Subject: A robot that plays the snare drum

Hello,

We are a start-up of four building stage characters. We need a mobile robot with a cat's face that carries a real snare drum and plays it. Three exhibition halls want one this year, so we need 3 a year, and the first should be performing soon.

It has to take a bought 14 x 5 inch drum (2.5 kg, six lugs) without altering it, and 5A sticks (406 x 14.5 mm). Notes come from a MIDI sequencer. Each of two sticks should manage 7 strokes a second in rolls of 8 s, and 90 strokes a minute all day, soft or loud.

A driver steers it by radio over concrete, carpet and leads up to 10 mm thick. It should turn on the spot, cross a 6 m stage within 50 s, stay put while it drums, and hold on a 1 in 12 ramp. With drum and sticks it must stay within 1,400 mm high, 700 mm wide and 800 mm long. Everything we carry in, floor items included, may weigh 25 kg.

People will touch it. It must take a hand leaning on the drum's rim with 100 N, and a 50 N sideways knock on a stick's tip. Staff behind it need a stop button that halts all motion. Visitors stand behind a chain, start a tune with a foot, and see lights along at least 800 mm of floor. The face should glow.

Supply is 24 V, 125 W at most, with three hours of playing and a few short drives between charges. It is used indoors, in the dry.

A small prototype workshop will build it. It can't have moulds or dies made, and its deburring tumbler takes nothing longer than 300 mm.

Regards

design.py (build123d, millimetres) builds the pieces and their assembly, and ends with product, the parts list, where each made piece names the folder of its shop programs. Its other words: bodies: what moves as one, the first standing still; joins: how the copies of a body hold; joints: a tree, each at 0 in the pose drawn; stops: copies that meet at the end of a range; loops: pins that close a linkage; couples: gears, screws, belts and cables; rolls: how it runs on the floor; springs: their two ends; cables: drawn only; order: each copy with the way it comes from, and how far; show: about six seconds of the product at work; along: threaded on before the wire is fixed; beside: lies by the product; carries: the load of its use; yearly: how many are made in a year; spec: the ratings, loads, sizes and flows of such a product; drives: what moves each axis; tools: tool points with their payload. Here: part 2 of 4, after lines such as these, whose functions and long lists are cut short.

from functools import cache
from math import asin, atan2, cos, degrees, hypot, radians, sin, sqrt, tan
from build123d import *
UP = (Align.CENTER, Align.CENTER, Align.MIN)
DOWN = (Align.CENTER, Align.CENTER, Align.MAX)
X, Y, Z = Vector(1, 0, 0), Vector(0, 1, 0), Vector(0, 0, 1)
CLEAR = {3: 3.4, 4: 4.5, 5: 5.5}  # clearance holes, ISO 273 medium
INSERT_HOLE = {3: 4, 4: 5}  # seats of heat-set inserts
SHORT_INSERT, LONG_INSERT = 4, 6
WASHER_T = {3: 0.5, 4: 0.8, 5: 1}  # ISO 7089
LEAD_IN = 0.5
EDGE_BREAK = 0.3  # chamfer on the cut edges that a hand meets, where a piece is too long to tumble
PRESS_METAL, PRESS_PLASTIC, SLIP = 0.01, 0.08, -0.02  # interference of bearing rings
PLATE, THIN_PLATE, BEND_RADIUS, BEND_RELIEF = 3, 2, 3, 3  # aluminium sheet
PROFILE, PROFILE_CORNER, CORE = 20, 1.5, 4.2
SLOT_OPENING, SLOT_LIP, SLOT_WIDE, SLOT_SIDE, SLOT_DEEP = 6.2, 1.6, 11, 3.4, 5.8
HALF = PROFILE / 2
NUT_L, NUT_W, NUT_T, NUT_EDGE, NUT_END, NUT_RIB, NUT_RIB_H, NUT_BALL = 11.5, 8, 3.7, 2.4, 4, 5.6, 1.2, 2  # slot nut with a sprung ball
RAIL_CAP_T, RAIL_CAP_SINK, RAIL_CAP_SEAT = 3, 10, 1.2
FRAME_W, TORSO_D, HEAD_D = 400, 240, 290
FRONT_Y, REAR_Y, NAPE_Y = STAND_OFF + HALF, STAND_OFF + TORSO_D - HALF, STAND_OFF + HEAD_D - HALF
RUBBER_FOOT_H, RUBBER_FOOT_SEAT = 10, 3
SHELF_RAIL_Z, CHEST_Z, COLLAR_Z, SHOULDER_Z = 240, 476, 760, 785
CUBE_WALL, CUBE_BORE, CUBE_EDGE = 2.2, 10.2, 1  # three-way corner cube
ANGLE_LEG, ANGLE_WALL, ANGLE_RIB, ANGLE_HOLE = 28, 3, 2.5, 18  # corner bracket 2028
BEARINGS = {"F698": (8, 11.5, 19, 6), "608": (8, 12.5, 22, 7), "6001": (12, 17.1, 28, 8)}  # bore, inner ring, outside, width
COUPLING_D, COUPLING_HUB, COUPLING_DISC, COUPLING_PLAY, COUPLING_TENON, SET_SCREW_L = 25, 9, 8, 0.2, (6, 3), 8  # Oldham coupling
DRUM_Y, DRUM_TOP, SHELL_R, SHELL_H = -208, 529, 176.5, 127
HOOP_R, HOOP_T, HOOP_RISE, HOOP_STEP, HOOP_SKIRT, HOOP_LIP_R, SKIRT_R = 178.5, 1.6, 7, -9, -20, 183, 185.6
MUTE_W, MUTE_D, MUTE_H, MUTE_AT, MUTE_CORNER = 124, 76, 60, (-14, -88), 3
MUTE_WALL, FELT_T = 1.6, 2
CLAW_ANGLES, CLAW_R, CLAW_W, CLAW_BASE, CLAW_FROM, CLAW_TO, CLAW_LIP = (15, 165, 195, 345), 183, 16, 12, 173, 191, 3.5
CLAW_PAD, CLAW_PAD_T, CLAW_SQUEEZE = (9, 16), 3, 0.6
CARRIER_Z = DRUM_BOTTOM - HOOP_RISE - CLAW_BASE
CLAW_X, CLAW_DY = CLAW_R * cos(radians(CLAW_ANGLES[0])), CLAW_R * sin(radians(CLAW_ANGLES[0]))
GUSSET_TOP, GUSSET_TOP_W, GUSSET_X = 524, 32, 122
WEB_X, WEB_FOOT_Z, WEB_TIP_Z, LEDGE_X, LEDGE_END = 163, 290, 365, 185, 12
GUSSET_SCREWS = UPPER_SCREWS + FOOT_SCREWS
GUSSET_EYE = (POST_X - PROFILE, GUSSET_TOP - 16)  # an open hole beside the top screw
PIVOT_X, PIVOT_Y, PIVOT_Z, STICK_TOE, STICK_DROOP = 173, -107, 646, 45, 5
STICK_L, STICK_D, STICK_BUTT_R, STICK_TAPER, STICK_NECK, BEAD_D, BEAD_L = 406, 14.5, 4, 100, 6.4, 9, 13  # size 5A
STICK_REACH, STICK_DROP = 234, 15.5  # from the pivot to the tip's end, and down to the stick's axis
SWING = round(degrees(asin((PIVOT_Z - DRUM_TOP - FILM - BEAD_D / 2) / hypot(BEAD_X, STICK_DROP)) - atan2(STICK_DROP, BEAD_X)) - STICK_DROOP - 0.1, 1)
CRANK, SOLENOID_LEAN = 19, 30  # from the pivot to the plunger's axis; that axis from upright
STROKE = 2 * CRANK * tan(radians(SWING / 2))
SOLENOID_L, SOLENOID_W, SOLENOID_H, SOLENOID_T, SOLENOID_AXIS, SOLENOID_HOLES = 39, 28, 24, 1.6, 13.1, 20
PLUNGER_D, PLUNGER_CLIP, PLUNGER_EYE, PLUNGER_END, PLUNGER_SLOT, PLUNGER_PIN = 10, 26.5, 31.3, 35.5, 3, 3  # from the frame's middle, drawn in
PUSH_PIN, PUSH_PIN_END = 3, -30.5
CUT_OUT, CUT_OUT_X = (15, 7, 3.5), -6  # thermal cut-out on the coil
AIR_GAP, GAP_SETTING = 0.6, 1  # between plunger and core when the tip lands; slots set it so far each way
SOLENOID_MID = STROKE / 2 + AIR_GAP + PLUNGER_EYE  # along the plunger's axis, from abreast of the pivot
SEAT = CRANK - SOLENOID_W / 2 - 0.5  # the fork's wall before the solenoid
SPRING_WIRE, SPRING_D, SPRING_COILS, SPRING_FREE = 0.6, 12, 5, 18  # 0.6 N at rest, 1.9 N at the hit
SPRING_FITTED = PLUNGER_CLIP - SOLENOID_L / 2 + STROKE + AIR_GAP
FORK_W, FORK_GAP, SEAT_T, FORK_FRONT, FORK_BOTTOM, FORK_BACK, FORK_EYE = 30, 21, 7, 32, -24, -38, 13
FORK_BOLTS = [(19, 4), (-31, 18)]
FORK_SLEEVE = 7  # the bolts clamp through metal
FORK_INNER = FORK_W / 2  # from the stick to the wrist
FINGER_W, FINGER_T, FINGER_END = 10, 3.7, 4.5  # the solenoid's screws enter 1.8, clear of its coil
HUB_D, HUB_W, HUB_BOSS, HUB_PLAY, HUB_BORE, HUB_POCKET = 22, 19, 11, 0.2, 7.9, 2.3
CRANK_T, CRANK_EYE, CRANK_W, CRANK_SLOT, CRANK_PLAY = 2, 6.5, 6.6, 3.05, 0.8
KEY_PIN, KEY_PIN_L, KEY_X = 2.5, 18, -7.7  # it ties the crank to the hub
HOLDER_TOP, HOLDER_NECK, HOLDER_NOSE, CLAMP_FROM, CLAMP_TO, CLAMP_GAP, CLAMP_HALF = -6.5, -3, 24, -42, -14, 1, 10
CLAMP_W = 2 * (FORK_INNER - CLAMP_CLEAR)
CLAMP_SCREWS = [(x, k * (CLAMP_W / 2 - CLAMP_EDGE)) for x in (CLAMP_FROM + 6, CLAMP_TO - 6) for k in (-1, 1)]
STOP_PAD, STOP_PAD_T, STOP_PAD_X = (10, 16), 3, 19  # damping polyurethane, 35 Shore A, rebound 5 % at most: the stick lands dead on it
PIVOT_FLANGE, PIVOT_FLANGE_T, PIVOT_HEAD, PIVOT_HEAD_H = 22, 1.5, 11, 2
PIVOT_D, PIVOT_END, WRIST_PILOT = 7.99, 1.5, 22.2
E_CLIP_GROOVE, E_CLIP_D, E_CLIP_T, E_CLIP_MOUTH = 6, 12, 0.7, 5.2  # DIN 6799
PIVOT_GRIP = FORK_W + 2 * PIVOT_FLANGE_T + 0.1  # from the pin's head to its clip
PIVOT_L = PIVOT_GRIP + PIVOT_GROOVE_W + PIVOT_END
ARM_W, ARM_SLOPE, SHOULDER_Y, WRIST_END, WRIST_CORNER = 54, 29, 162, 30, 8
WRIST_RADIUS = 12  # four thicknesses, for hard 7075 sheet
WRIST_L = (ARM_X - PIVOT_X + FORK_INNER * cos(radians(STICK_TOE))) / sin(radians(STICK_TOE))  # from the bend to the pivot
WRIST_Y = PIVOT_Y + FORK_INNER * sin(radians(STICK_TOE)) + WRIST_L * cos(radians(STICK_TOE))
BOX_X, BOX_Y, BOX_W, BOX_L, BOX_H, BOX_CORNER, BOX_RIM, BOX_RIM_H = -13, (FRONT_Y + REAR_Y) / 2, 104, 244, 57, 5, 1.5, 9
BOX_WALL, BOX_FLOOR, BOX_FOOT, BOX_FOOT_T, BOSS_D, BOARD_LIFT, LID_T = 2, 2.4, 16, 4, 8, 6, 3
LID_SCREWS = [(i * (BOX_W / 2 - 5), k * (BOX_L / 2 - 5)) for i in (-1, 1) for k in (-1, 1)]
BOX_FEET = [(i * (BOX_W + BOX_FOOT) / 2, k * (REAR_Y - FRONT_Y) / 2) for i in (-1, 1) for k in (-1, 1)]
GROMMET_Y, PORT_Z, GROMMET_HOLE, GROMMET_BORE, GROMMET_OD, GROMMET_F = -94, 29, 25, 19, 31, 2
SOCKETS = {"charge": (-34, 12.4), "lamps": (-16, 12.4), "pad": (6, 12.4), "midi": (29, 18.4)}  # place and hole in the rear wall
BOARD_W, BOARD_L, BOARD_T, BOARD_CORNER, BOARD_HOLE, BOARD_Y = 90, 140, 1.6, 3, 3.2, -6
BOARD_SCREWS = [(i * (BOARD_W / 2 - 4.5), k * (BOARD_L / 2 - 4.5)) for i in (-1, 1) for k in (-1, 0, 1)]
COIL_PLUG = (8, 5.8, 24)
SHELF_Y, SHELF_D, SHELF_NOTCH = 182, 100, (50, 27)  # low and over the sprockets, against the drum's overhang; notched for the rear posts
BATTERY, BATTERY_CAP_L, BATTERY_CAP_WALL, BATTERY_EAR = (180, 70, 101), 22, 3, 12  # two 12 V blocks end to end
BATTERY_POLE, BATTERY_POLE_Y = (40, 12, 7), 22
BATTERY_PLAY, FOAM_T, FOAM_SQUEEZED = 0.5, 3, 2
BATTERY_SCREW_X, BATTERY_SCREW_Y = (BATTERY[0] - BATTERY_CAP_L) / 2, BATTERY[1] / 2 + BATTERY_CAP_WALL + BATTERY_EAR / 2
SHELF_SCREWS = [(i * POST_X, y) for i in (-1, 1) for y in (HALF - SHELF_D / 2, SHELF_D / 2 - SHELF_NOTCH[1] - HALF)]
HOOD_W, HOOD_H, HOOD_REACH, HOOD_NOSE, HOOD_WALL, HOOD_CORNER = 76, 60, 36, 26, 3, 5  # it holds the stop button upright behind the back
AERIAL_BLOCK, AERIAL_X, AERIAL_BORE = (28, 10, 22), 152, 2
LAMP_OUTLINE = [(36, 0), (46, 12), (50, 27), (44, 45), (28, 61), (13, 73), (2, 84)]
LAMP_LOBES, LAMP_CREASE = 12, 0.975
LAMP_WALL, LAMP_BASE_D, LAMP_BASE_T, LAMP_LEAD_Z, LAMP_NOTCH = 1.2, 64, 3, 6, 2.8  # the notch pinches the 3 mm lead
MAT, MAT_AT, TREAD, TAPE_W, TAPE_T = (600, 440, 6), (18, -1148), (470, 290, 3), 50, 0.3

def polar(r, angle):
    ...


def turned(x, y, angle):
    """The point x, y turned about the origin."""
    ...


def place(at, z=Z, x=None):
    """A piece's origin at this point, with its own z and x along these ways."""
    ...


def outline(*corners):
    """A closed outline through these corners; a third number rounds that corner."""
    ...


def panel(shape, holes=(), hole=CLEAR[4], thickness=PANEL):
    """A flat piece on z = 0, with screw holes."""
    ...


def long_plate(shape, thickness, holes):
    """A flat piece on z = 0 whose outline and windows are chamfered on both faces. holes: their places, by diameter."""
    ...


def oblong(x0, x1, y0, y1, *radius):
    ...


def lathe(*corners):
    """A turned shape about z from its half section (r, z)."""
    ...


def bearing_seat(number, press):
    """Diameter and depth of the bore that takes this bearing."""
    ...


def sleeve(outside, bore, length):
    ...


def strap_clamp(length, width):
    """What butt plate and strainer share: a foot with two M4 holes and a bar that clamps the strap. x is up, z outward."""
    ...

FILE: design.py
def make_strainer():
    foot = strap_clamp(44, 22)
    with BuildPart() as strainer:
        add(foot)
        with Locations((12, 0, 8)):
            Box(20, 18, 13, align=UP)  # slide
        with Locations(place((22, 0, 16), X)):
            Cylinder(2.5, 14, align=UP)
        with Locations(place((34, 0, 17), X)):
            Cylinder(6, 10, align=UP)  # tension knob
        with BuildSketch(Plane.XY.offset(21)):
            with Locations((26, 10)):
                SlotOverall(48, 9, rotation=20)
        extrude(amount=2.5)  # throw-off lever
    return strainer.part


def make_mute_block():
    with BuildPart() as block:
        with BuildSketch():
            RectangleRounded(MUTE_W, MUTE_D, MUTE_CORNER)
        extrude(amount=MUTE_H)
        chamfer(block.edges().group_by(Axis.Z)[-1], 1)
        with BuildSketch():
            RectangleRounded(MUTE_W - 2 * MUTE_WALL, MUTE_D - 2 * MUTE_WALL, MUTE_CORNER - MUTE_WALL)
        extrude(amount=MUTE_H - MUTE_WALL, mode=Mode.SUBTRACT)
    return block.part


def make_mute_felt():
    return panel(oblong(-MUTE_W / 2, MUTE_W / 2, -MUTE_D / 2, MUTE_D / 2, MUTE_CORNER), thickness=FELT_T)


def make_claw():
    """Hooks round the lower hoop: x is the drum's radius, z up from the carrier."""
    skirt = CLAW_BASE + HOOP_RISE - HOOP_SKIRT
    seat = CLAW_BASE - CLAW_PAD_T + CLAW_SQUEEZE
    section = Plane.XZ * outline((CLAW_FROM, 0), (CLAW_TO, 0, 2), (CLAW_TO, skirt + CLAW_LIP, 3), (HOOP_LIP_R - 1, skirt + CLAW_LIP), (HOOP_LIP_R - 1, skirt + 1), (HOOP_LIP_R, skirt), (SKIRT_R + 0.4, skirt), (SKIRT_R + 0.4, seat), (CLAW_FROM, seat))
    with BuildPart() as claw:
        extrude(section, CLAW_W / 2, both=True)
        with Locations((CLAW_R, 0, 0)):
            Cylinder(INSERT_HOLE[4] / 2, LONG_INSERT + 1.5, align=UP, mode=Mode.SUBTRACT)
    return claw.part


def rubber_pad(size, thickness):
    return panel(oblong(-size[0] / 2, size[0] / 2, -size[1] / 2, size[1] / 2, 1), thickness=thickness)


def make_claw_pad():
    return rubber_pad(CLAW_PAD, CLAW_PAD_T)


def bend(angle, width, radius=BEND_RADIUS):
    """One bend in plate: it starts at the origin, runs on toward -x, turns up to +z, and is this wide along y."""
    with BuildPart() as corner:
        with BuildSketch(Plane.ZY):
            Rectangle(PLATE, width, align=(Align.MIN, Align.MIN))
        revolve(axis=Axis((0, 0, PLATE + radius), Y), revolution_arc=angle)
    return corner.part


SETBACK = PLATE + BEND_RADIUS  # of a square bend
WEB_TOP = CARRIER_Z - SETBACK
LEDGE_FROM, LEDGE_TO = -DRUM_Y - CLAW_DY - LEDGE_END, -DRUM_Y + CLAW_DY + LEDGE_END
GUSSET = [(WEB_X + SETBACK, WEB_FOOT_Z), (WEB_X + 24, WEB_FOOT_Z, 4), (FRAME_W / 2 - 1, WEB_FOOT_Z + 30, 4), (FRAME_W / 2 - 1, GUSSET_TOP, 2), (FRAME_W / 2 - 1 - GUSSET_TOP_W, GUSSET_TOP, 2),
          (GUSSET_X, CHEST_Z + HALF, 4), (GUSSET_X, CHEST_Z - HALF, 4), (WEB_X + SETBACK + BEND_RELIEF, WEB_TOP + 24, 4), (WEB_X + SETBACK + BEND_RELIEF, WEB_TOP - BEND_RELIEF), (WEB_X + SETBACK, WEB_TOP - BEND_RELIEF)]
WEB = [(SETBACK, WEB_TOP - BEND_RELIEF), (LEDGE_FROM, WEB_TOP - BEND_RELIEF), (LEDGE_FROM, WEB_TOP), (LEDGE_TO, WEB_TOP), (LEDGE_TO, WEB_TIP_Z, 4), (30, WEB_FOOT_Z), (SETBACK, WEB_FOOT_Z)]  # forward, up
LEDGE = [(WEB_X + SETBACK, LEDGE_FROM), (LEDGE_X, LEDGE_FROM, 4), (LEDGE_X, LEDGE_TO, 4), (WEB_X + SETBACK, LEDGE_TO)]  # outward, forward
LEDGE_HOLES = [(CLAW_X, -DRUM_Y + k * CLAW_DY) for k in (-1, 1)]


@cache
def make_right_drum_bracket():
    """Gusset on the chest, web forward under the drum, ledge for two claws. y is up, z forward."""
    gusset, web, ledge = panel(outline(*GUSSET), [*GUSSET_SCREWS, GUSSET_EYE], thickness=PLATE), panel(outline(*WEB), thickness=PLATE), panel(outline(*LEDGE), LEDGE_HOLES, thickness=PLATE)
    root, rim = bend(90, WEB_TOP - BEND_RELIEF - WEB_FOOT_Z), bend(90, LEDGE_TO - LEDGE_FROM)
    with BuildPart() as bracket:
        add(gusset)
        add(Pos(WEB_X + SETBACK, WEB_FOOT_Z, 0) * root)
        add(place((WEB_X + PLATE, 0, 0), -X, Z) * web)
        add(place((WEB_X + SETBACK, CARRIER_Z, LEDGE_FROM), -Y, X) * rim)
        add(place((0, CARRIER_Z, 0), -Y, X) * ledge)
    return bracket.part


def make_left_drum_bracket():
    return mirror(make_right_drum_bracket(), Plane.YZ)


# ---------------------------------------------------------------- arms and strikers

ARM_SETBACK = (PLATE + WRIST_RADIUS) * tan(radians(STICK_TOE / 2))
FORK_HOLES = [((0, 0), WRIST_PILOT), *[(turned(*at, -STICK_DROOP), CLEAR[4]) for at in FORK_BOLTS]]  # along the wrist from the pivot, and up; the first centres a bearing's flange
ARM_HOLES = [(FRONT_Y - WRIST_Y, 0), (SHOULDER_Y - WRIST_Y, SHOULDER_Z - PIVOT_Z)]


def upper_arm():
    """Forearm, elbow and shoulder, flat on the torso's side; x runs back from the wrist's corner, y up from the pivot."""
    shoulder, w = Vector(ARM_HOLES[1]), ARM_W / 2
    elbow, mitre = shoulder.X - shoulder.Y * tan(radians(ARM_SLOPE)), w * tan(radians(45 - ARM_SLOPE / 2))
    across, along = Vector(polar(w, -ARM_SLOPE)), Vector(polar(w, 90 - ARM_SLOPE))
    with BuildSketch() as arm:
        with BuildLine():
            Polyline(shoulder - across, (elbow - mitre, w), (ARM_SETBACK, w), (ARM_SETBACK, -w), (elbow + mitre, -w), shoulder + across)
            ThreePointArc(shoulder + across, shoulder + along, shoulder - across)
        make_face()
        fillet([arm.vertices().sort_by_distance(at)[0] for at in ((elbow - mitre, w, 0), (elbow + mitre, -w, 0))], WRIST_CORNER)
        with Locations(*ARM_HOLES):
            Circle(CLEAR[4] / 2, mode=Mode.SUBTRACT)
    return arm.sketch


def wrist():
    """The flat beyond the bend, from the origin toward -x."""
    pivot, w = ARM_SETBACK - WRIST_L, ARM_W / 2
    with BuildSketch() as flat:
        add(outline((0, -w), (0, w), (pivot - WRIST_END, w, WRIST_CORNER), (pivot - WRIST_END, -w, WRIST_CORNER)))
        for (x, y), d in FORK_HOLES:
            with Locations((pivot - x, y)):
                Circle(d / 2, mode=Mode.SUBTRACT)
    return flat.sketch


@cache
def make_left_arm():
    upper, lower, corner = upper_arm(), Rotation(0, STICK_TOE, 0) * Pos(-ARM_SETBACK, 0, 0) * wrist(), bend(STICK_TOE, ARM_W, WRIST_RADIUS)
    with BuildPart() as arm:
        extrude(upper, PLATE, dir=Z)
        add(Pos(ARM_SETBACK, -ARM_W / 2, 0) * corner)
        extrude(lower, PLATE, dir=(sin(radians(STICK_TOE)), 0, cos(radians(STICK_TOE))))
        flats, bends = arm.faces().sort_by(SortBy.AREA)[-4:], arm.faces().filter_by(GeomType.CYLINDER).filter_by(lambda face: face.axis_of_rotation.is_parallel(Axis.Y))
        bend_lines = bends.edges().filter_by(Axis.Y)
        chamfer([edge for face in flats + bends for edge in face.outer_wire().edges() if edge not in bend_lines], EDGE_BREAK)
    return arm.part


def make_right_arm():
    return mirror(make_left_arm(), Plane.XY)


def by_plunger(along, out):
    """A point of the striker's side view: along the plunger toward the coil, and out from the pivot toward the plunger."""
    return turned(along, out, 90 - SOLENOID_LEAN)


def in_striker(along, out):
    x, z = by_plunger(along, out)
    return Vector(x, 0, z)


PULL, OFF_SEAT = in_striker(1, 0), in_striker(0, 1)
FINGERS = [SOLENOID_MID + k * SOLENOID_HOLES / 2 for k in (-1, 1)]
SEAT_FROM, SEAT_TO = SOLENOID_MID - SOLENOID_L / 2 - GAP_SETTING - 0.3, SOLENOID_MID + SOLENOID_L / 2


def fork_fingers():
    """Two fingers on the outer cheek hold the solenoid by its base, in slots along the plunger."""
    with BuildSketch() as fingers:
        add(oblong(FINGERS[0] - FINGER_W / 2, FINGERS[1] + FINGER_W / 2, SEAT - SEAT_T, SEAT))
        for along in FINGERS:
            add(outline((along - FINGER_W / 2, SEAT), (along + FINGER_W / 2, SEAT), (along + FINGER_W / 2, CRANK + FINGER_END, 3), (along - FINGER_W / 2, CRANK + FINGER_END, 3)))
            with Locations((along, CRANK)):
                SlotCenterToCenter(2 * GAP_SETTING, CLEAR[3], mode=Mode.SUBTRACT)
    return Rotation(0, 0, 90 - SOLENOID_LEAN) * fingers.sketch


@cache
def make_right_fork():
    """Each cheek holds a flanged bearing; they stand 27 apart, and take 420 N of their 900 under a 50 N knock on the tip."""
    seat, back = bearing_seat("F698", PRESS_PLASTIC)[0], FORK_BOLTS[1][1]
    cheek = Plane.XZ * outline(by_plunger(SEAT_FROM, SEAT), by_plunger(SEAT_TO, SEAT), (*by_plunger(SEAT_TO, SEAT - SEAT_T), 2), (FORK_FRONT, 20, 10), (HOLDER_NOSE, FORK_BOTTOM, 4), (-6, FORK_BOTTOM, 4), (-FORK_EYE, -6, 8),
                               (-FORK_EYE, back - 6, 2), (FORK_BACK, back - 6, 4), (FORK_BACK, back + 6, 4), (*by_plunger(SEAT_FROM, CRANK + 11), 2))
    wall = Plane.XZ * outline(by_plunger(SEAT_FROM, SEAT), by_plunger(SEAT_TO - 2, SEAT), by_plunger(SEAT_TO - 2, SEAT - SEAT_T), by_plunger(SEAT_FROM, SEAT - SEAT_T))
    anvil = Plane.XZ * oblong(STOP_PAD_X - 6, STOP_PAD_X + 6, HOLDER_TOP + STOP_PAD_T, FORK_BOLTS[0][1] + 6, 1)
    fingers = Plane.XZ.offset(-SOLENOID_AXIS) * fork_fingers()
    with BuildPart() as fork:
        extrude(Pos(0, -FORK_INNER, 0) * cheek, FORK_W, dir=Y)
        Box(200, FORK_GAP, 200, mode=Mode.SUBTRACT)
        extrude(wall, FORK_GAP / 2, both=True)
        extrude(anvil, FORK_GAP / 2, both=True)  # carries the rest stop and the front bolt
        extrude(fingers, FINGER_T, dir=Y)
        for (x, z), d in (((0, 0), seat), *[(at, FORK_SLEEVE - PRESS_PLASTIC) for at in FORK_BOLTS]):
            with Locations(*[place((x, k * FORK_W / 2, z), k * Y) for k in (-1, 1)]):
                CounterSinkHole(d / 2, d / 2 + 0.3, FORK_W / 2, 90)
    return fork.part


def make_left_fork():
    return mirror(make_right_fork(), Plane.XZ)


CRANK_ANGLE = 180 - SOLENOID_LEAN + SWING / 2  # at rest, in the side view
CRANK_R = hypot(CRANK, STROKE / 2)


CRANK_TIP = polar((CRANK + CRANK_R) / 2, CRANK_ANGLE)


def crank_outline():
    """In the striker's side view; straight on the coil's side, to clear the floor of the plunger's slot."""
    pin, half = -STROKE / 2, CRANK_W / 2 - 0.1
    with BuildSketch() as plan:
        Circle(CRANK_EYE)
        add(outline(by_plunger(pin + half, 0), by_plunger(pin + half, CRANK), by_plunger(pin - half, CRANK), by_plunger(-CRANK_EYE - 0.5, CRANK_EYE), by_plunger(0.5 - CRANK_EYE, 0)))
        with Locations(CRANK_TIP):
            SlotCenterToCenter(CRANK_PLAY, CRANK_W, rotation=CRANK_ANGLE)
    return plan.sketch


def make_crank():
    """The bronze wearing piece, in whose greased slot the plunger's hardened pin runs."""
    plan = crank_outline()
    with BuildPart() as crank:
        with BuildSketch():
            add(plan)
            Circle(BEARINGS["F698"][0] / 2, mode=Mode.SUBTRACT)
            with Locations((KEY_X, 0)):
                Circle(KEY_PIN / 2, mode=Mode.SUBTRACT)
            with Locations(CRANK_TIP):
                SlotCenterToCenter(CRANK_PLAY, CRANK_SLOT, rotation=CRANK_ANGLE, mode=Mode.SUBTRACT)
        extrude(amount=CRANK_T)
    return crank.part


HUB_END = FORK_GAP / 2 - HUB_PLAY


def make_stick_holder():
    split, boss, pocket = CLAMP_GAP / 2 - STICK_DROP, HUB_END - HUB_W / 2, CRANK_EYE + 0.2
    with BuildPart() as holder:
        with BuildSketch(Plane.XY.offset(split)):
            add(oblong(CLAMP_FROM, CLAMP_TO, -CLAMP_W / 2, CLAMP_W / 2, 2))
        extrude(amount=CLAMP_HALF)
        for end, top in ((HOLDER_NOSE, HOLDER_TOP), (0, HOLDER_NECK)):
            with BuildSketch(Plane.XY.offset(split)):
                add(oblong(CLAMP_TO, end, -HUB_W / 2, HUB_W / 2))
            extrude(amount=top - split)
        with BuildSketch(Plane.XZ):
            Circle(HUB_D / 2)
        extrude(amount=HUB_W / 2, both=True)
        with Locations(*[place(k * Y * HUB_W / 2, k * Y) for k in (-1, 1)]):
            Cone(HUB_BOSS / 2 + boss, HUB_BOSS / 2, boss, align=UP)  # it leads the hub into the fork, and faces an inner ring
        with Locations((pocket, 0, -pocket)):
            Box(pocket - CLAMP_TO, HUB_POCKET, HUB_D, align=(Align.MAX, Align.CENTER, Align.MIN), mode=Mode.SUBTRACT)  # for the crank
        with Locations(*[place(k * Y * HUB_END, k * Y) for k in (-1, 1)]):
            CounterSinkHole(HUB_BORE / 2, HUB_BORE / 2 + LEAD_IN, HUB_END, 90)
        with Locations(place((KEY_X, 0, 0), Y)):
            Cylinder(KEY_PIN / 2, FORK_GAP, mode=Mode.SUBTRACT)
        with Locations(place((0, 0, -STICK_DROP), X)):
            Hole(STICK_D / 2, -CLAMP_FROM)
        with Locations(*[(x, y, split) for x, y in CLAMP_SCREWS]):
            Cylinder(INSERT_HOLE[3] / 2, LONG_INSERT + 2, align=UP, mode=Mode.SUBTRACT)
    return holder.part


def make_clamp_cap():
    split = -CLAMP_GAP / 2 - STICK_DROP
    with BuildPart() as cap:
        with BuildSketch(Plane.XY.offset(split)):
            add(oblong(CLAMP_FROM, CLAMP_TO, -CLAMP_W / 2, CLAMP_W / 2, 2))
        extrude(amount=-CLAMP_HALF)
        with Locations(place((0, 0, -STICK_DROP), X)):
            Hole(STICK_D / 2, -CLAMP_FROM)
        with Locations(*[(x, y, split) for x, y in CLAMP_SCREWS]):
            Hole(CLEAR[3] / 2, CLAMP_HALF)
    return cap.part


def make_pivot_pin():
    """Tight in the holder's hub, a sliding fit in both bearings; its head lies on z = 0."""
    r, groove, c = PIVOT_D / 2, E_CLIP_GROOVE / 2, LEAD_IN
    return lathe((0, -PIVOT_L), (r - c, -PIVOT_L), (r, c - PIVOT_L), (r, PIVOT_END - PIVOT_L), (groove, PIVOT_END - PIVOT_L), (groove, -PIVOT_GRIP), (r, -PIVOT_GRIP), (r, 0),
                 (PIVOT_HEAD / 2, 0), (PIVOT_HEAD / 2, PIVOT_HEAD_H - c), (PIVOT_HEAD / 2 - c, PIVOT_HEAD_H), (0, PIVOT_HEAD_H))


def make_fork_sleeve():
    return sleeve(FORK_SLEEVE, CLEAR[4], FORK_W)


def make_stop_pad():
    return rubber_pad(STOP_PAD, STOP_PAD_T)


BEAD_ROOT, BEAD_CREST, BEAD_NOSE = STICK_L - BEAD_L + 1, (BEAD_D / 2, STICK_L - BEAD_L / 2 - 1), (2, STICK_L)


def make_drumstick():
    """Bought, size 5A."""
    r = STICK_D / 2
    with BuildPart() as stick:
        with BuildSketch(Plane.XZ):
            with BuildLine():
                Line((0, 0), (r - STICK_BUTT_R, 0))
                RadiusArc((r - STICK_BUTT_R, 0), (r, STICK_BUTT_R), -STICK_BUTT_R)
                Polyline((r, STICK_BUTT_R), (r, STICK_L - STICK_TAPER), (STICK_NECK / 2, BEAD_ROOT))
                ThreePointArc((STICK_NECK / 2, BEAD_ROOT), BEAD_CREST, BEAD_NOSE)
                Polyline(BEAD_NOSE, (0, STICK_L), (0, 0))
            make_face()
        revolve(axis=Axis.Z)
    return stick.part


def make_return_spring():
    return sleeve(SPRING_D, SPRING_D - 2 * SPRING_WIRE, SPRING_FITTED)


def make_solenoid_frame():
    """Bought open-frame solenoid, ordered without its spring: its base lies on z = 0, the plunger comes out toward +x."""
    with BuildPart() as frame:
        Box(SOLENOID_L, SOLENOID_W, SOLENOID_H, align=UP)
        with Locations((0, 0, SOLENOID_T)):
            Box(SOLENOID_L - 2 * SOLENOID_T, SOLENOID_W, SOLENOID_H, align=UP, mode=Mode.SUBTRACT)
        with Locations(*[(k * SOLENOID_HOLES / 2, 0) for k in (-1, 1)]):
            Hole(3 / 2, SOLENOID_T)
        with Locations(place((-SOLENOID_L / 2, 0, SOLENOID_AXIS), X)):
            Cylinder(PLUNGER_D / 2, 0.3 * SOLENOID_L, align=UP)  # fixed core
            Cylinder(PUSH_PIN / 2 + 0.1, SOLENOID_L / 2, align=UP, mode=Mode.SUBTRACT)
        with Locations(place((SOLENOID_L / 2, 0, SOLENOID_AXIS), X)):
            Hole(PLUNGER_D / 2 + 0.1, SOLENOID_T)
    return frame.part


SOLENOID_LEAD = Vector(4 - SOLENOID_L / 2, 0, SOLENOID_H)  # the leads are dressed along the coil to here


def make_solenoid_coil():
    inside, across = SOLENOID_L - 2 * SOLENOID_T, 2 * (SOLENOID_H - SOLENOID_AXIS)
    with BuildPart() as coil:
        with Locations(place((0, 0, SOLENOID_AXIS), X, Z)):
            Cylinder(across / 2 - 0.4, inside)
            with Locations((0, 0, 0.5 - inside / 2), (0, 0, inside / 2 - 0.5)):
                Box(across, SOLENOID_W - 0.5, 1)  # the bobbin's ends
        with Locations((SOLENOID_LEAD.X - 2, 0, SOLENOID_H)):
            Box(CUT_OUT[0] + 5, 8, 2, align=(Align.MIN, Align.CENTER, Align.MAX))  # tape over the leads, on which the cut-out lies
        with Locations(place((0, 0, SOLENOID_AXIS), X)):
            Hole(PLUNGER_D / 2 + 0.1, inside)
    return coil.part


def make_solenoid_plunger():
    with BuildPart() as plunger:
        with Locations(place((PLUNGER_END, 0, 0), X)):
            Cylinder(PLUNGER_D / 2, PLUNGER_END + 0.2 * SOLENOID_L, align=DOWN)
            Cylinder(PUSH_PIN / 2, PLUNGER_END - PUSH_PIN_END, align=DOWN)
        with Locations(place((PLUNGER_CLIP, 0, 0), X)):
            Cylinder(PLUNGER_D / 2 + 1.6, 0.6, align=UP)  # the clip that the spring presses on
        with Locations((PLUNGER_END, 0, 0)):
            Box(PLUNGER_END - PLUNGER_CLIP - 1, PLUNGER_SLOT, PLUNGER_D, align=(Align.MAX, Align.CENTER, Align.CENTER), mode=Mode.SUBTRACT)
        with Locations(place((PLUNGER_EYE, 0, 0), Y)):
            Hole((PLUNGER_PIN - PRESS_METAL) / 2, PLUNGER_D)
    return plunger.part


# ---------------------------------------------------------------- electrics


def make_control_box():
    with BuildPart() as box:
        with BuildSketch():
            RectangleRounded(BOX_W, BOX_L, BOX_CORNER)
        extrude(amount=BOX_H)
        with BuildSketch(Plane.XY.offset(BOX_H - BOX_RIM_H)):
            RectangleRounded(BOX_W + 2 * BOX_RIM, BOX_L + 2 * BOX_RIM, BOX_CORNER + BOX_RIM)
        extrude(amount=BOX_RIM_H)
        chamfer(box.faces().filter_by(Axis.Z).sort_by(Axis.Z)[1].outer_wire().edges(), BOX_RIM - 0.2)
        with BuildSketch():
            for x, y in BOX_FEET:
                with Locations((x * (1 - BOX_FOOT / 2 / abs(x)), y)):
                    SlotCenterToCenter(BOX_FOOT, BOX_FOOT - 2)
        extrude(amount=BOX_FOOT_T)
        with BuildSketch(Plane.XY.offset(BOX_FLOOR)):
            RectangleRounded(BOX_W - 2 * BOX_WALL, BOX_L - 2 * BOX_WALL, BOX_CORNER - BOX_WALL)
        extrude(amount=BOX_H, mode=Mode.SUBTRACT)
        for spots, height, d in ((LID_SCREWS, BOX_H, BOSS_D + 1), ([(x, y + BOARD_Y) for x, y in BOARD_SCREWS], BOX_FLOOR + BOARD_LIFT, BOSS_D)):
            with Locations(*[(x, y, height) for x, y in spots]):
                Cylinder(d / 2, height - 1, align=DOWN)
                Cylinder(INSERT_HOLE[3] / 2, SHORT_INSERT + 2, align=DOWN, mode=Mode.SUBTRACT)
        with Locations(*BOX_FEET):
            Hole(CLEAR[4] / 2, BOX_FOOT_T)
        with Locations(place((0, GROMMET_Y, PORT_Z), X)):
            Hole(GROMMET_HOLE / 2, BOX_W)
        for x, d in SOCKETS.values():
            with Locations(place((x, BOX_L / 2, PORT_Z), Y)):
                Hole(d / 2, BOX_WALL)
    return box.part


def make_box_lid():
    w, l = BOX_W / 2 + BOX_RIM, BOX_L / 2 + BOX_RIM
    return panel(oblong(-w, w, -l, l, BOX_CORNER + BOX_RIM), LID_SCREWS, CLEAR[3], LID_T)


def make_driver_board():
    return panel(oblong(-BOARD_W / 2, BOARD_W / 2, -BOARD_L / 2, BOARD_L / 2, BOARD_CORNER), BOARD_SCREWS, BOARD_HOLE, BOARD_T)


def make_battery_shelf():
    w, front, (notch_w, notch_d) = FRAME_W / 2 - 1, -SHELF_D / 2, SHELF_NOTCH
    half = [(w, front, 4), (w, -front - notch_d, 4), (w - notch_w, -front - notch_d, 8), (w - notch_w - notch_d, -front, 8)]
    caps = [(i * BATTERY_SCREW_X, k * BATTERY_SCREW_Y) for i in (-1, 1) for k in (-1, 1)]
    return long_plate(outline(*half, *[(-x, *rest) for x, *rest in half[::-1]]), PLATE, {CLEAR[4]: SHELF_SCREWS + caps})


def make_aerial_block():
    """On the neck rail's front; it holds the receiver's own thin aerial wire upright, which isn't drawn"""
    with BuildPart() as holder:
        with BuildSketch():
            RectangleRounded(*AERIAL_BLOCK[:2], 1)
            Circle(AERIAL_BORE / 2, mode=Mode.SUBTRACT)
        extrude(amount=AERIAL_BLOCK[2])
    return holder.part


def make_battery_cap():
    """Goes over one end of the pack, whose middle is the origin."""
    end, side, top, wall = BATTERY[0] / 2 + BATTERY_PLAY, BATTERY[1] / 2 + BATTERY_PLAY, BATTERY[2] + FOAM_SQUEEZED, BATTERY_CAP_WALL
    mouth, ear = BATTERY[0] / 2 - BATTERY_CAP_L, BATTERY_SCREW_Y + BATTERY_EAR / 2
    half = [(ear, 0), (ear, wall), (side + wall, wall), (side + wall, top + wall, 3)]
    section = Plane.YZ.offset(mouth) * outline(*half, *[(-y, *rest) for y, *rest in half[::-1]])
    with BuildPart() as cap:
        extrude(section, end + wall - mouth, dir=X)
        Box(2 * end, 2 * side, top, align=UP, mode=Mode.SUBTRACT)
        with Locations(*[(BATTERY_SCREW_X, k * BATTERY_SCREW_Y) for k in (-1, 1)]):
            Hole(CLEAR[4] / 2, wall)
    return cap.part


def make_battery_foam():
    return rubber_pad((BATTERY[0] - 4, BATTERY[1] - 4), FOAM_T)


def make_lamp_shade():
    """An onion dome of shallow lobes, hollow, open below."""

    def level(r, z):
        step = 360 / LAMP_LOBES
        with BuildSketch(Plane.XY.offset(z)) as section:
            with BuildLine():
                for k in range(LAMP_LOBES):
                    ThreePointArc(polar(r * LAMP_CREASE, (k - 0.5) * step), polar(r, k * step), polar(r * LAMP_CREASE, (k + 0.5) * step))
            make_face()
        return section.sketch

    levels = [level(r, z) for r, z in LAMP_OUTLINE]
    inner = [(r * LAMP_CREASE - LAMP_WALL * 1.3, z) for r, z in LAMP_OUTLINE[1:3]] + [(r * LAMP_CREASE - LAMP_WALL, z - LAMP_WALL) for r, z in LAMP_OUTLINE[3:-1]]
    seat, apex = LAMP_BASE_D / 2 + 0.2, (0, LAMP_OUTLINE[-1][1] - 2 * LAMP_WALL)
    with BuildPart() as shade:
        loft(levels)
        with BuildSketch(Plane.XZ):
            with BuildLine():
                Spline(apex, *inner[::-1], (seat + 3, LAMP_BASE_T))
                Polyline((seat + 3, LAMP_BASE_T), (seat, LAMP_BASE_T), (seat, 0), (0, 0), apex)
            make_face()
        revolve(axis=Axis.Z, mode=Mode.SUBTRACT)
        with BuildSketch(Plane.XZ):
            SlotCenterToCenter(2 * LAMP_LEAD_Z, LAMP_NOTCH, rotation=90)
        extrude(amount=60, both=True, mode=Mode.SUBTRACT)
    return shade.part


def make_lamp_base():
    with BuildPart() as base:
        Cylinder(LAMP_BASE_D / 2, LAMP_BASE_T, align=UP)
    return base.part


def make_tread_board():
    return panel(oblong(-TREAD[0] / 2, TREAD[0] / 2, -TREAD[1] / 2, TREAD[1] / 2, 3), thickness=TREAD[2])


def make_tread_tape():
    """A strip of floor tape that laps one edge of the tread board down onto the mat; the board lies toward -x."""
    w, top = TAPE_W / 2, TREAD[2]
    section = Plane.XZ * outline((-w, top), (0, top), (top, 0), (w, 0), (w, TAPE_T), (top + TAPE_T, TAPE_T), (TAPE_T, top + TAPE_T), (-w, top + TAPE_T))
    with BuildPart() as tape:
        extrude(section, TREAD[1] / 2, both=True)
    return tape.part


# ---------------------------------------------------------------- bought parts


def block(size, corner):
    """A bought unit in a plain case, standing on z = 0."""
    with BuildPart() as case:
        Box(*size, align=UP)
        fillet(case.edges().filter_by(Axis.Z), corner)
    return case.part

def make_battery():
    """Bought pack: two blocks, whose poles meet in the middle under covers."""
    length, width, height = BATTERY
    with BuildPart() as pack:
        with BuildSketch():
            with GridLocations(length / 2, 0, 2, 1):
                RectangleRounded(length / 2, width, 3)
        extrude(amount=height)
        with Locations(*[(0, k * BATTERY_POLE_Y, height) for k in (-1, 1)]):
            Box(*BATTERY_POLE, align=UP)
    return pack.part


def make_lamp_led():
    with BuildPart() as led:
        Cylinder(10, 1.6, align=UP)
        Box(5, 5, 3.2, align=UP)
        with Locations((-7, 0), (7, 0)):
            Box(4, 7, 4.6, align=UP)  # plugs of the chain's lead
    return led.part


def make_coil_plug():
    """A latching two-pole plug in its socket, along z."""
    with BuildPart() as plug:
        Box(*COIL_PLUG)
        fillet(plug.edges().filter_by(Axis.Z), 0.6)
        with Locations((0, COIL_PLUG[1] / 2, 1)):
            Box(3, 3, 12)  # latch
    return plug.part


def make_corner_cube():
    with BuildPart() as cube:
        Box(PROFILE, PROFILE, PROFILE)
        chamfer(cube.edges(), CUBE_EDGE)
        with Locations(*[place(way * HALF, way) for way in (X, Y, Z)]):
            CounterBoreHole(CLEAR[5] / 2, CUBE_BORE / 2, PROFILE - CUBE_WALL, PROFILE)
    return cube.part


def make_corner_bracket():
    side = Plane.XZ * outline((0, 0), (ANGLE_LEG, 0), (ANGLE_LEG, ANGLE_WALL), (ANGLE_WALL, ANGLE_LEG), (0, ANGLE_LEG))
    with BuildPart() as bracket:
        extrude(side, HALF, both=True)
        with Locations((ANGLE_WALL, 0, ANGLE_WALL)):
            Box(ANGLE_LEG, PROFILE - 2 * ANGLE_RIB, ANGLE_LEG, align=(Align.MIN, Align.CENTER, Align.MIN), mode=Mode.SUBTRACT)
        with Locations(place((ANGLE_HOLE, 0, 0)), place((0, 0, ANGLE_HOLE), X)):
            Hole(CLEAR[5] / 2, ANGLE_WALL)
    return bracket.part


def make_hammer_nut(thread):
    long, wide, thick, neck = 10, 5.8, 3.1, 1.3
    section = Plane.YZ * outline((-long / 2, 0), (-long / 2, 1 - thick), (1 - long / 2, -thick), (long / 2 - 1, -thick), (long / 2, 1 - thick), (long / 2, 0))
    with BuildPart() as nut:
        extrude(section, wide / 2, both=True)
        for length, height, mode in ((long, -thick, Mode.INTERSECT), (wide, neck, Mode.ADD)):
            with BuildSketch() as plan:
                Rectangle(wide, length)
                fillet([v for v in plan.vertices() if v.X * v.Y > 0], wide * 0.45)  # two round corners let it turn one way
            extrude(amount=height, mode=mode)
        Hole(thread / 2, 2 * thick)
    return nut.part


def make_spring_nut(thread):
    """Slot nut whose sprung ball presses on the slot's floor, so that it stays where it is put; it bears on the lips at z = 0."""
    half = [(NUT_RIB / 2, NUT_RIB_H), (NUT_RIB / 2, 0), (NUT_W / 2, 0), (NUT_W / 2, -NUT_EDGE), (NUT_W / 2 - NUT_T + NUT_EDGE, -NUT_T)]
    section = Plane.YZ.offset(-NUT_END) * outline(*half, *[(-y, z) for y, z in half[::-1]])
    with BuildPart() as nut:
        extrude(section, NUT_L, dir=X)
        with Locations((NUT_L - NUT_END - NUT_BALL, 0, SLOT_LIP - SLOT_DEEP + NUT_BALL / 2)):
            Sphere(NUT_BALL / 2)
        Hole(thread / 2, 2 * NUT_T)
    return nut.part


def make_rail_cap():
    """End cap for the profile, held by a screw in the core."""
    with BuildPart() as cap:
        with BuildSketch():
            RectangleRounded(PROFILE, PROFILE, PROFILE_CORNER)
        extrude(amount=RAIL_CAP_T)
        chamfer(cap.edges().group_by(Axis.Z)[-1], 0.6)
        with Locations((0, 0, RAIL_CAP_T)):
            CounterBoreHole(CLEAR[5] / 2, RAIL_CAP_SINK / 2, RAIL_CAP_T - RAIL_CAP_SEAT)
    return cap.part


def make_rubber_foot():
    """Its screw's head sinks in, onto a steel washer that is moulded into the rubber."""
    bore, sink, top = CLEAR[5] / 2, RAIL_CAP_SINK / 2, RUBBER_FOOT_H
    return lathe((bore, 0), (HALF, 0), (HALF, top - 1), (HALF - 1, top), (sink, top), (sink, RUBBER_FOOT_SEAT), (bore, RUBBER_FOOT_SEAT))


def screw(head, d, length, key=0, socket=0):
    """A screw from its head's half section, which stands on z = 0."""
    tip = 0.12 * d
    blank = lathe((0, -length), (d / 2 - tip, -length), (d / 2, tip - length), (d / 2, 0), *head, (0, head[-1][1]))
    with BuildPart() as part:
        add(blank)
        if key:
            with BuildSketch(Plane.XY.offset(head[-1][1])):
                RegularPolygon(key / 2, 6, major_radius=False)
            extrude(amount=-socket, mode=Mode.SUBTRACT)
    return part.part


def make_cap_screw(d, length):
    head, key = {3: (5.5, 2.5), 4: (7, 3), 5: (8.5, 4)}[d]
    return screw([(head / 2, 0), (head / 2, 0.9 * d), (head / 2 - 0.1 * d, d)], d, length, key, 0.55 * d)


def make_button_screw(d, length):
    head, key = {3: (5.7, 2), 4: (7.6, 2.5), 5: (9.5, 3)}[d]
    return screw([(head / 2, 0), (head / 2, 0.08 * d), (0.4 * head, 0.4 * d, 0.5 * d), (0.21 * head, 0.55 * d)], d, length, key, 0.33 * d)


def make_tapping_screw():
    return lathe((0, -9.5), (0.3, -9.5), (1.45, -7.2), (1.45, 0), (2.75, 0), (2.75, 1.4), (1.8, 2.4), (0, 2.4))


def make_set_screw():
    with BuildPart() as grub:
        Cylinder(4 / 2, SET_SCREW_L, align=DOWN)
        chamfer(grub.edges().group_by(Axis.Z)[0], 0.48)
        with BuildSketch():
            RegularPolygon(2 / 2, 6, major_radius=False)
        extrude(amount=-2, mode=Mode.SUBTRACT)
    return grub.part


def make_lug_screw():
    """With a captive washer."""
    return screw([(4.5, 0), (4.5, 0.8), (3.5, 0.8), (3.5, 2.4), (2.2, 3.4)], 4, 11, 2.5, 1.5)


def make_e_clip():
    with BuildPart() as clip:
        Cylinder(E_CLIP_D / 2, E_CLIP_T, align=UP)
        Hole(E_CLIP_GROOVE / 2)
        Box(E_CLIP_D, E_CLIP_MOUTH, E_CLIP_T, align=(Align.MIN, Align.CENTER, Align.MIN), mode=Mode.SUBTRACT)
    return clip.part


def make_dowel_pin():
    """Hardened and ground; it leads with its chamfer, on z = 0."""
    r, lead = PLUNGER_PIN / 2, 0.5
    with BuildPart() as pin:
        with Locations((0, 0, lead)):
            Cylinder(r, PLUNGER_D - lead, align=UP)
        fillet(pin.edges().sort_by(Axis.Z)[-1], 0.08 * PLUNGER_PIN)
        Cone(r - lead * tan(radians(15)), r, lead, align=UP)
    return pin.part


def make_wing_screw():
    boss = screw([(4, 0), (3.5, 4.6)], 4, 10)
    with BuildPart() as wing:
        add(boss)
        with BuildSketch(Plane.XZ):
            for k in (-1, 1):
                with Locations((k * 4.6, 5.4)):
                    SlotCenterToCenter(5.4, 6, rotation=k * 42)
        extrude(amount=1, both=True)
    return wing.part


def make_tension_rod():
    blank = lathe((0, -40), (2, -40), (2.5, -39.5), (2.5, -10), (2.2, -10), (2.2, 0), (4.5, 0), (4.5, 1.5, 0.6), (0, 1.5))
    with BuildPart() as rod:
        add(blank)
        with BuildSketch(Plane.XY.offset(1.5)):
            RectangleRounded(5.5, 5.5, 0.5)
        extrude(amount=6.5)
    return rod.part


def hexagon_nut(flats, height, d, collar=0):
    with BuildPart() as nut:
        with BuildSketch():
            RegularPolygon(flats / 2, 6, major_radius=False)
        extrude(amount=height)
        if collar:
            Cylinder(0.46 * flats, height + collar, align=UP)
        Hole(d / 2, 2 * height)
    return nut.part


def make_lock_nut():
    return hexagon_nut(7, 3.2, 4, 1.8)


def make_washer(d):
    return sleeve(*{3: (7, 3.2), 4: (9, 4.3), 5: (10, 5.3)}[d], WASHER_T[d])


def make_insert(d, length):  # drawn at its hole's size, without its knurls
    with BuildPart() as insert:
        Cylinder(INSERT_HOLE[d] / 2, length, align=DOWN)
        Hole(d / 2, length)
    return insert.part


def make_inner_ring(number):
    bore, ring, _, width = BEARINGS[number]
    return sleeve(ring, bore, width)


def make_outer_ring(number):
    _, ring, outside, width = BEARINGS[number]
    return lathe((ring / 2 + 0.25, 0), (outside / 2 - 0.3, 0), (outside / 2, 0.3), (outside / 2, width - 0.3), (outside / 2 - 0.3, width), (ring / 2 + 0.25, width))


def make_flanged_ring():
    plain = make_outer_ring("F698")
    with BuildPart() as ring:
        add(plain)
        with BuildSketch(Plane.XY.offset(BEARINGS["F698"][3])):
            Circle(PIVOT_FLANGE / 2)
            Circle(BEARINGS["F698"][2] / 2 - 1, mode=Mode.SUBTRACT)
        extrude(amount=-PIVOT_FLANGE_T)
    return ring.part


def make_spring_pin(d, length, taper):
    wall = d / 5
    with BuildPart() as pin:
        with Locations((0, 0, -length / 2)):
            Cylinder(d / 2, length)
            chamfer(pin.edges().filter_by(GeomType.CIRCLE), taper, wall / 2)
            Cylinder(d / 2 - wall, length, mode=Mode.SUBTRACT)
        with Locations((0, -d / 2, -length / 2)):
            Box(0.12 * d, d, length, mode=Mode.SUBTRACT)
    return pin.part


def make_grommet(bore=GROMMET_BORE, hole=GROMMET_HOLE, outside=GROMMET_OD, wall=BOX_WALL):
    bore, groove, rim = bore / 2, hole / 2, outside / 2
    inner = -wall - GROMMET_F
    return lathe((bore, GROMMET_F), (rim, GROMMET_F, 0.8), (rim, 0), (groove, 0), (groove, -wall), (rim, -wall), (rim, inner, 0.8), (bore, inner))


MIDI_DEEP = 14


def make_midi_socket():
    blank = lathe((0, -MIDI_DEEP), (9, -MIDI_DEEP), (9, 0), (10.5, 0), (10.5, 2), (6.9, 2), (6.9, -8), (5.9, -8), (5.9, 1), (0, 1))
    with BuildPart() as din:
        add(blank)
        with Locations((0, 0, 1)):
            with PolarLocations(3.5, 5, 0, 180, endpoint=True):
                Cylinder(0.75, 8, align=DOWN, mode=Mode.SUBTRACT)
        with Locations((0, 0, -MIDI_DEEP)):
            with PolarLocations(3.5, 5, 0, 180, endpoint=True):
                Box(0.6, 1.8, 4.5, align=DOWN)  # solder tags
    return din.part


# Emergency stop button
STOP_D = 22  # threaded body in the hole
STOP_COLLAR = 29.5  # collar diameter
STOP_COLLAR_H = 11  # collar height
STOP_HEAD = 40  # mushroom head diameter
STOP_HEAD_H = 19  # head height
STOP_RISE = 39  # head's top above the panel, without a key
STOP_TRAVEL = 5  # travel to the latch
STOP_KEY_D = 0  # lock barrel in the head, 0 for twist release
STOP_PANEL = HOOD_WALL  # panel thickness that it is drawn for
STOP_MAX_PANEL = 5  # thickest panel
STOP_NUT = 29  # fixing ring diameter
STOP_NUT_H = 6  # fixing ring height
STOP_DEEP = 47  # depth behind the panel's front, without solder tabs
STOP_BLOCK_W = 10  # width of one contact block
STOP_BLOCK_L = 38  # length of the contact blocks
STOP_BLOCKS = 1  # contact blocks side by side
STOP_SCREW = 5.5  # head of a terminal screw, turned from behind (0: solder tabs)
STOP_TERM_W = 0  # solder tab's width (0: screw terminals)
STOP_TERM_T = 0  # solder tab's thickness
STOP_TERM_L = 0  # solder tab's length


def make_stop_body():
    with BuildPart() as body:
        Cylinder(STOP_COLLAR / 2, STOP_COLLAR_H, align=(Align.CENTER, Align.CENTER, Align.MIN))
        fillet(body.edges().group_by(Axis.Z)[-1], 1.2)
        Cylinder(STOP_D / 2, STOP_MAX_PANEL + STOP_NUT_H + 2, rotation=(180, 0, 0), align=(Align.CENTER, Align.CENTER, Align.MIN))
        with Locations((0, 0, STOP_COLLAR_H)):
            Cylinder(0.41 * STOP_D + 0.15, 2 * STOP_TRAVEL + 2, mode=Mode.SUBTRACT)  # the head's stem slides here
    return body.part


def make_stop_head():
    with BuildPart() as head:
        with Locations((0, 0, STOP_RISE - STOP_HEAD_H / 2)):
            Cylinder(STOP_HEAD / 2, STOP_HEAD_H)
        fillet(head.edges().group_by(Axis.Z)[-1], 0.5 * STOP_HEAD_H)
        fillet(head.edges().group_by(Axis.Z)[0], 1.5)
        with Locations((0, 0, STOP_COLLAR_H - 0.8)):
            Cylinder(0.41 * STOP_D, STOP_RISE - STOP_COLLAR_H - 2, align=(Align.CENTER, Align.CENTER, Align.MIN))
        if STOP_KEY_D:
            with Locations((0, 0, STOP_RISE - 1)):
                Cylinder(STOP_KEY_D / 2, 5, align=(Align.CENTER, Align.CENTER, Align.MIN))
            with Locations((0, 0, STOP_RISE + 4)):
                Box(2, 0.55 * STOP_KEY_D, 6, mode=Mode.SUBTRACT)  # keyway
        else:
            with BuildSketch(Plane.XY.offset(STOP_RISE)):  # arrows that show the way to turn
                for a in (0, 120, 240):
                    SlotArc(CenterArc((0, 0), 0.19 * STOP_HEAD, a, 60), 0.035 * STOP_HEAD)
                    with Locations(Location((0.19 * STOP_HEAD * cos(radians(a)), 0.19 * STOP_HEAD * sin(radians(a)), 0), (0, 0, a + 30))):
                        RegularPolygon(0.07 * STOP_HEAD, 3)
            extrude(amount=-0.7, mode=Mode.SUBTRACT)
    return head.part


def make_stop_nut():
    with BuildPart() as nut:
        with Locations((0, 0, -STOP_PANEL - STOP_NUT_H / 2)):
            Cylinder(STOP_NUT / 2, STOP_NUT_H)
            with PolarLocations(STOP_NUT / 2, 12):
                Cylinder(0.05 * STOP_NUT, STOP_NUT_H, mode=Mode.SUBTRACT)
            Cylinder(STOP_D / 2, STOP_NUT_H, mode=Mode.SUBTRACT)
    return nut.part


def make_stop_contacts():
    top = -STOP_MAX_PANEL - STOP_NUT_H - 2
    with BuildPart() as contacts:
        with Locations((0, 0, top - 3)):
            Box(STOP_COLLAR, STOP_COLLAR, 6)  # coupling on the body's end
        fillet(contacts.edges().filter_by(Axis.Z), 2)
        with Locations((0, 0, (top - 6 - STOP_DEEP) / 2)):
            with GridLocations(STOP_BLOCK_W, 0, STOP_BLOCKS, 1):
                Box(STOP_BLOCK_W - 0.3, STOP_BLOCK_L, STOP_DEEP + top - 6)
        if STOP_SCREW:
            with GridLocations(STOP_BLOCK_W, STOP_BLOCK_L, STOP_BLOCKS, 2):
                with Locations((0, 0, 8 - STOP_DEEP)):
                    Box(4.5, 12, 4.5, mode=Mode.SUBTRACT)  # the wire goes in at the block's end
            with GridLocations(STOP_BLOCK_W, STOP_BLOCK_L - 10, STOP_BLOCKS, 2):
                with Locations((0, 0, -STOP_DEEP)):
                    Cylinder(STOP_SCREW / 2 + 0.5, 6, mode=Mode.SUBTRACT)
                with Locations((0, 0, 2.2 - STOP_DEEP)):
                    Cylinder(STOP_SCREW / 2, 2.4)  # terminal screw, sunk
                with Locations((0, 0, 1 - STOP_DEEP)):
                    Box(STOP_SCREW, 1, 1.6, mode=Mode.SUBTRACT)
        else:
            with Locations((0, 0, -STOP_DEEP - STOP_TERM_L / 2)):
                with GridLocations(STOP_BLOCK_W, STOP_BLOCK_L - 1.6 * STOP_TERM_W, STOP_BLOCKS, 2):
                    Box(STOP_TERM_W, STOP_TERM_T, STOP_TERM_L)
    return contacts.part


# Main switch
SWITCH_HOLE = 20  # hole in the panel
SWITCH_BEZEL = 23  # bezel's diameter
SWITCH_LIP = 2  # bezel's height above the panel
SWITCH_PANEL_MIN = 0.8  # thinnest panel
SWITCH_PANEL_MAX = 2.5  # thickest panel
SWITCH_DEPTH = 14  # body behind the panel's front, without terminals
SWITCH_BALL = 16.6  # rocker's diameter
SWITCH_TIP = 10  # rocker's tilt to either side
SWITCH_TABS = [(0, -3.5), (0, 3.5)]  # terminals' places
SWITCH_TAB = 4.8  # terminals' width
SWITCH_TAB_T = 0.8  # terminals' thickness
SWITCH_TAB_L = 8  # terminals' length


def make_switch_body():
    r, down = SWITCH_HOLE / 2 - 0.15, (Align.CENTER, Align.CENTER, Align.MAX)
    with BuildPart() as body:
        Cylinder(SWITCH_BEZEL / 2, SWITCH_LIP, align=(Align.CENTER, Align.CENTER, Align.MIN))
        fillet(body.edges().group_by(Axis.Z)[-1], SWITCH_LIP / 2)
        Cylinder(r, SWITCH_DEPTH, align=down)
        with BuildSketch(Plane.XZ):
            for s in (-1, 1):
                with BuildLine():
                    Polyline((s * (r - 1), -SWITCH_PANEL_MIN), (s * (r + 0.15), -SWITCH_PANEL_MIN), (s * (r + 0.9), -SWITCH_PANEL_MAX - 0.4), (s * (r - 0.2), -SWITCH_DEPTH + 1), (s * (r - 1), -SWITCH_DEPTH + 1), close=True)
                make_face()
        extrude(amount=2.5, both=True)  # sprung wings: their slope grips the hole's back edge at any panel thickness
        Sphere(SWITCH_BALL / 2 + 0.2, mode=Mode.SUBTRACT)  # the seat that the rocker tips in
        with Locations(*[(x, y, 0.5 - SWITCH_DEPTH) for x, y in SWITCH_TABS]):
            Box(SWITCH_TAB, SWITCH_TAB_T, SWITCH_TAB_L + 0.5, align=down)
        with Locations(*[Location((x, y, 3 - SWITCH_DEPTH - SWITCH_TAB_L), (90, 0, 0)) for x, y in SWITCH_TABS]):
            Cylinder(SWITCH_TAB / 6, 2, mode=Mode.SUBTRACT)
    return body.part


def make_switch_rocker():
    r, up = SWITCH_BALL / 2, SWITCH_LIP - 0.2
    with BuildPart() as rocker:
        with Locations(Location((0, 0, 0), (SWITCH_TIP, 0, 0))):
            Sphere(r)  # a ball cut to a rocker, so that it tips in its seat without a gap
            with Locations((0, 0, -r / 2)):
                Box(2 * r, 2 * r, r, align=(Align.CENTER, Align.CENTER, Align.MAX), mode=Mode.SUBTRACT)
            for side, align in ((1, Align.MIN), (-1, Align.MAX)):
                with Locations(Location((0, 0, up), (side * SWITCH_TIP, 0, 0))):
                    Box(3 * r, 3 * r, 2 * r, align=(Align.CENTER, align, Align.MIN), mode=Mode.SUBTRACT)
            with Locations(Location((0, 0, up), (SWITCH_TIP, 0, 0))):
                with Locations((0, r / 2, 0)):
                    Box(r / 12, r / 3, 0.4, mode=Mode.SUBTRACT)  # I
            with Locations(Location((0, 0, up), (-SWITCH_TIP, 0, 0))):
                with Locations((0, -r / 2, 0)):
                    Torus(r / 6, r / 24, mode=Mode.SUBTRACT)  # O
    return rocker.part


# Charge socket
CHARGE_PIN = 2.45  # centre pin
CHARGE_MOUTH = 6.3  # opening for the plug
CHARGE_FLANGE = 13.8  # flange diameter
CHARGE_FLANGE_H = 2  # flange height
CHARGE_NECK = 12  # major diameter of the neck's thread
CHARGE_FLATS = 11  # across the neck's two flats
CHARGE_LEN = 14  # neck length behind the panel's front
CHARGE_DEEP = 10  # depth that the plug enters
CHARGE_PANEL = 2  # panel thickness as drawn
CHARGE_NUT = 14  # nut, across flats
CHARGE_NUT_H = 4.3  # nut height
CHARGE_TAGS = [[0, 0], [0, -4], [0, 4]]  # solder tags, as [x, y]: centre pin, sleeve, switch
CHARGE_TAG = [2.2, 0.4, 4.5]  # tag: width, thickness, length


def make_charge_body():
    with BuildPart() as body:
        Cylinder(CHARGE_NECK / 2, CHARGE_LEN, align=(Align.CENTER, Align.CENTER, Align.MAX))
        Box(CHARGE_NECK, CHARGE_FLATS, 2 * CHARGE_LEN, mode=Mode.INTERSECT)  # two flats keep it from turning
        Cylinder(CHARGE_FLANGE / 2, CHARGE_FLANGE_H, align=(Align.CENTER, Align.CENTER, Align.MIN))
        chamfer(body.edges().group_by(Axis.Z)[-1], 0.5)
        with Locations((0, 0, CHARGE_FLANGE_H)):
            Cylinder(CHARGE_MOUTH / 2, CHARGE_DEEP, align=(Align.CENTER, Align.CENTER, Align.MAX), mode=Mode.SUBTRACT)
    return body.part


def make_charge_metal():
    wide, thick, long = CHARGE_TAG
    with BuildPart() as metal:
        with Locations((0, 0, CHARGE_FLANGE_H - CHARGE_DEEP)):
            Cylinder(CHARGE_PIN / 2, CHARGE_DEEP - 1, align=(Align.CENTER, Align.CENTER, Align.MIN))
        fillet(metal.edges().group_by(Axis.Z)[-1], 0.3 * CHARGE_PIN)
        for x, y in CHARGE_TAGS:
            with Locations((x, y, -CHARGE_LEN - long / 2)):
                Box(wide, thick, long)
            with Locations(Location((x, y, -CHARGE_LEN - 0.65 * long), (90, 0, 0))):
                Cylinder(0.28 * wide, 2, mode=Mode.SUBTRACT)  # wire eye
    return metal.part


def make_charge_nut():
    with BuildPart() as nut:
        with BuildSketch(Plane.XY.offset(-CHARGE_PANEL)):
            RegularPolygon(CHARGE_NUT / 2, 6, major_radius=False, rotation=30)
            Circle(CHARGE_NECK / 2 + 0.02, mode=Mode.SUBTRACT)
        extrude(amount=-CHARGE_NUT_H)
    return nut.part


# GX12 panel socket
GX_RING = 3  # pins on the circle
GX_MID = 0  # pins in the middle, 0 or 1
GX_PC = 5.4  # pins' circle
GX_PIND = 1  # pin diameter
GX_THREAD = 12  # thread, pitch 1 mm
GX_FRONT = 9.5  # from the panel's back to the front end
GX_FLANGE = 15  # flange diameter
GX_FT = 2  # flange thickness
GX_REAR = 12  # diameter behind the flange
GX_BACK = 6.5  # from the panel's back to the insert's end
GX_CUP = 3.5  # length of the solder cups
GX_L = 19.5  # length overall
GX_INSIDE = 9.6  # bore for the plug
GX_NUT = 14  # nut across flats
GX_NUTT = 2  # nut thickness


def make_gx_shell():
    with BuildPart() as shell:
        with BuildSketch(Plane.XY.offset(-GX_BACK)):
            Circle(GX_REAR / 2)
        extrude(amount=GX_BACK)
        with BuildSketch(Plane.XY.offset(-GX_FT)):
            Circle(GX_FLANGE / 2)
        extrude(amount=GX_FT)
        with BuildSketch():
            Circle(GX_THREAD / 2)
        extrude(amount=GX_FRONT)
        chamfer(shell.faces().sort_by(Axis.Z)[-1].edges(), 0.4)
        Cylinder(GX_INSIDE / 2, 3 * GX_L, mode=Mode.SUBTRACT)
        with Locations((0, GX_INSIDE / 2, 0)):  # the slot for the plug's key
            Box(2.2, 1.2, GX_FRONT + 1, align=(Align.CENTER, Align.CENTER, Align.MIN), mode=Mode.SUBTRACT)
    return shell.part


def make_gx_insert():
    with BuildPart() as insert:
        with Locations((0, 0, -GX_BACK)):
            Cylinder(GX_INSIDE / 2 + 0.01, GX_BACK + 1, align=(Align.CENTER, Align.CENTER, Align.MIN))
        with PolarLocations(GX_PC / 2, GX_RING, start_angle=90 + 180 / GX_RING):
            Cylinder(GX_PIND / 2 + 0.03, 3 * GX_L, mode=Mode.SUBTRACT)
        if GX_MID:
            Cylinder(GX_PIND / 2 + 0.03, 3 * GX_L, mode=Mode.SUBTRACT)
    return insert.part


def make_gx_pins():
    with BuildPart() as pins:
        with BuildSketch(Plane.XY.offset(-GX_BACK - GX_CUP)) as ends:
            with PolarLocations(GX_PC / 2, GX_RING, start_angle=90 + 180 / GX_RING):
                Circle(GX_PIND / 2)
            if GX_MID:
                Circle(GX_PIND / 2)
        extrude(amount=GX_L - 2)
        chamfer(pins.faces().group_by(Axis.Z)[-1].edges(), 0.2 * GX_PIND)
        with BuildSketch(Plane.XY.offset(-GX_BACK - GX_CUP)):  # hollow ends for the solder
            with PolarLocations(GX_PC / 2, GX_RING, start_angle=90 + 180 / GX_RING):
                Circle(0.32 * GX_PIND)
            if GX_MID:
                Circle(0.32 * GX_PIND)
        extrude(amount=GX_CUP - 0.5, mode=Mode.SUBTRACT)
    return pins.part


def make_gx_nut():
    with BuildPart() as nut:
        with BuildSketch(Plane.XY.offset(2)):
            RegularPolygon(GX_NUT / 2, 6, major_radius=False)
            Circle(GX_THREAD / 2 + 0.04, mode=Mode.SUBTRACT)
        extrude(amount=GX_NUTT)
    return nut.part


# GX12 cable plug
GX_PLUG_RING = 3  # contacts on the circle
GX_PLUG_MID = 0  # contacts in the middle, 0 or 1
GX_PLUG_PC = 5.4  # contacts' circle
GX_PLUG_PIND = 1  # pin diameter of the socket
GX_PLUG_THREAD = 12  # ring thread, pitch 1 mm
GX_PLUG_RINGD = 15  # ring diameter
GX_PLUG_RINGZ = 3.5  # from the front end to the ring
GX_PLUG_STOP = 8.5  # from the front end to the socket's end, plugged in
GX_PLUG_SLEEVE = 9.3  # diameter that enters the socket
GX_PLUG_BODY = 13  # body diameter
GX_PLUG_L = 34  # length without cable
GX_PLUG_CABLE = 5  # thickest cable
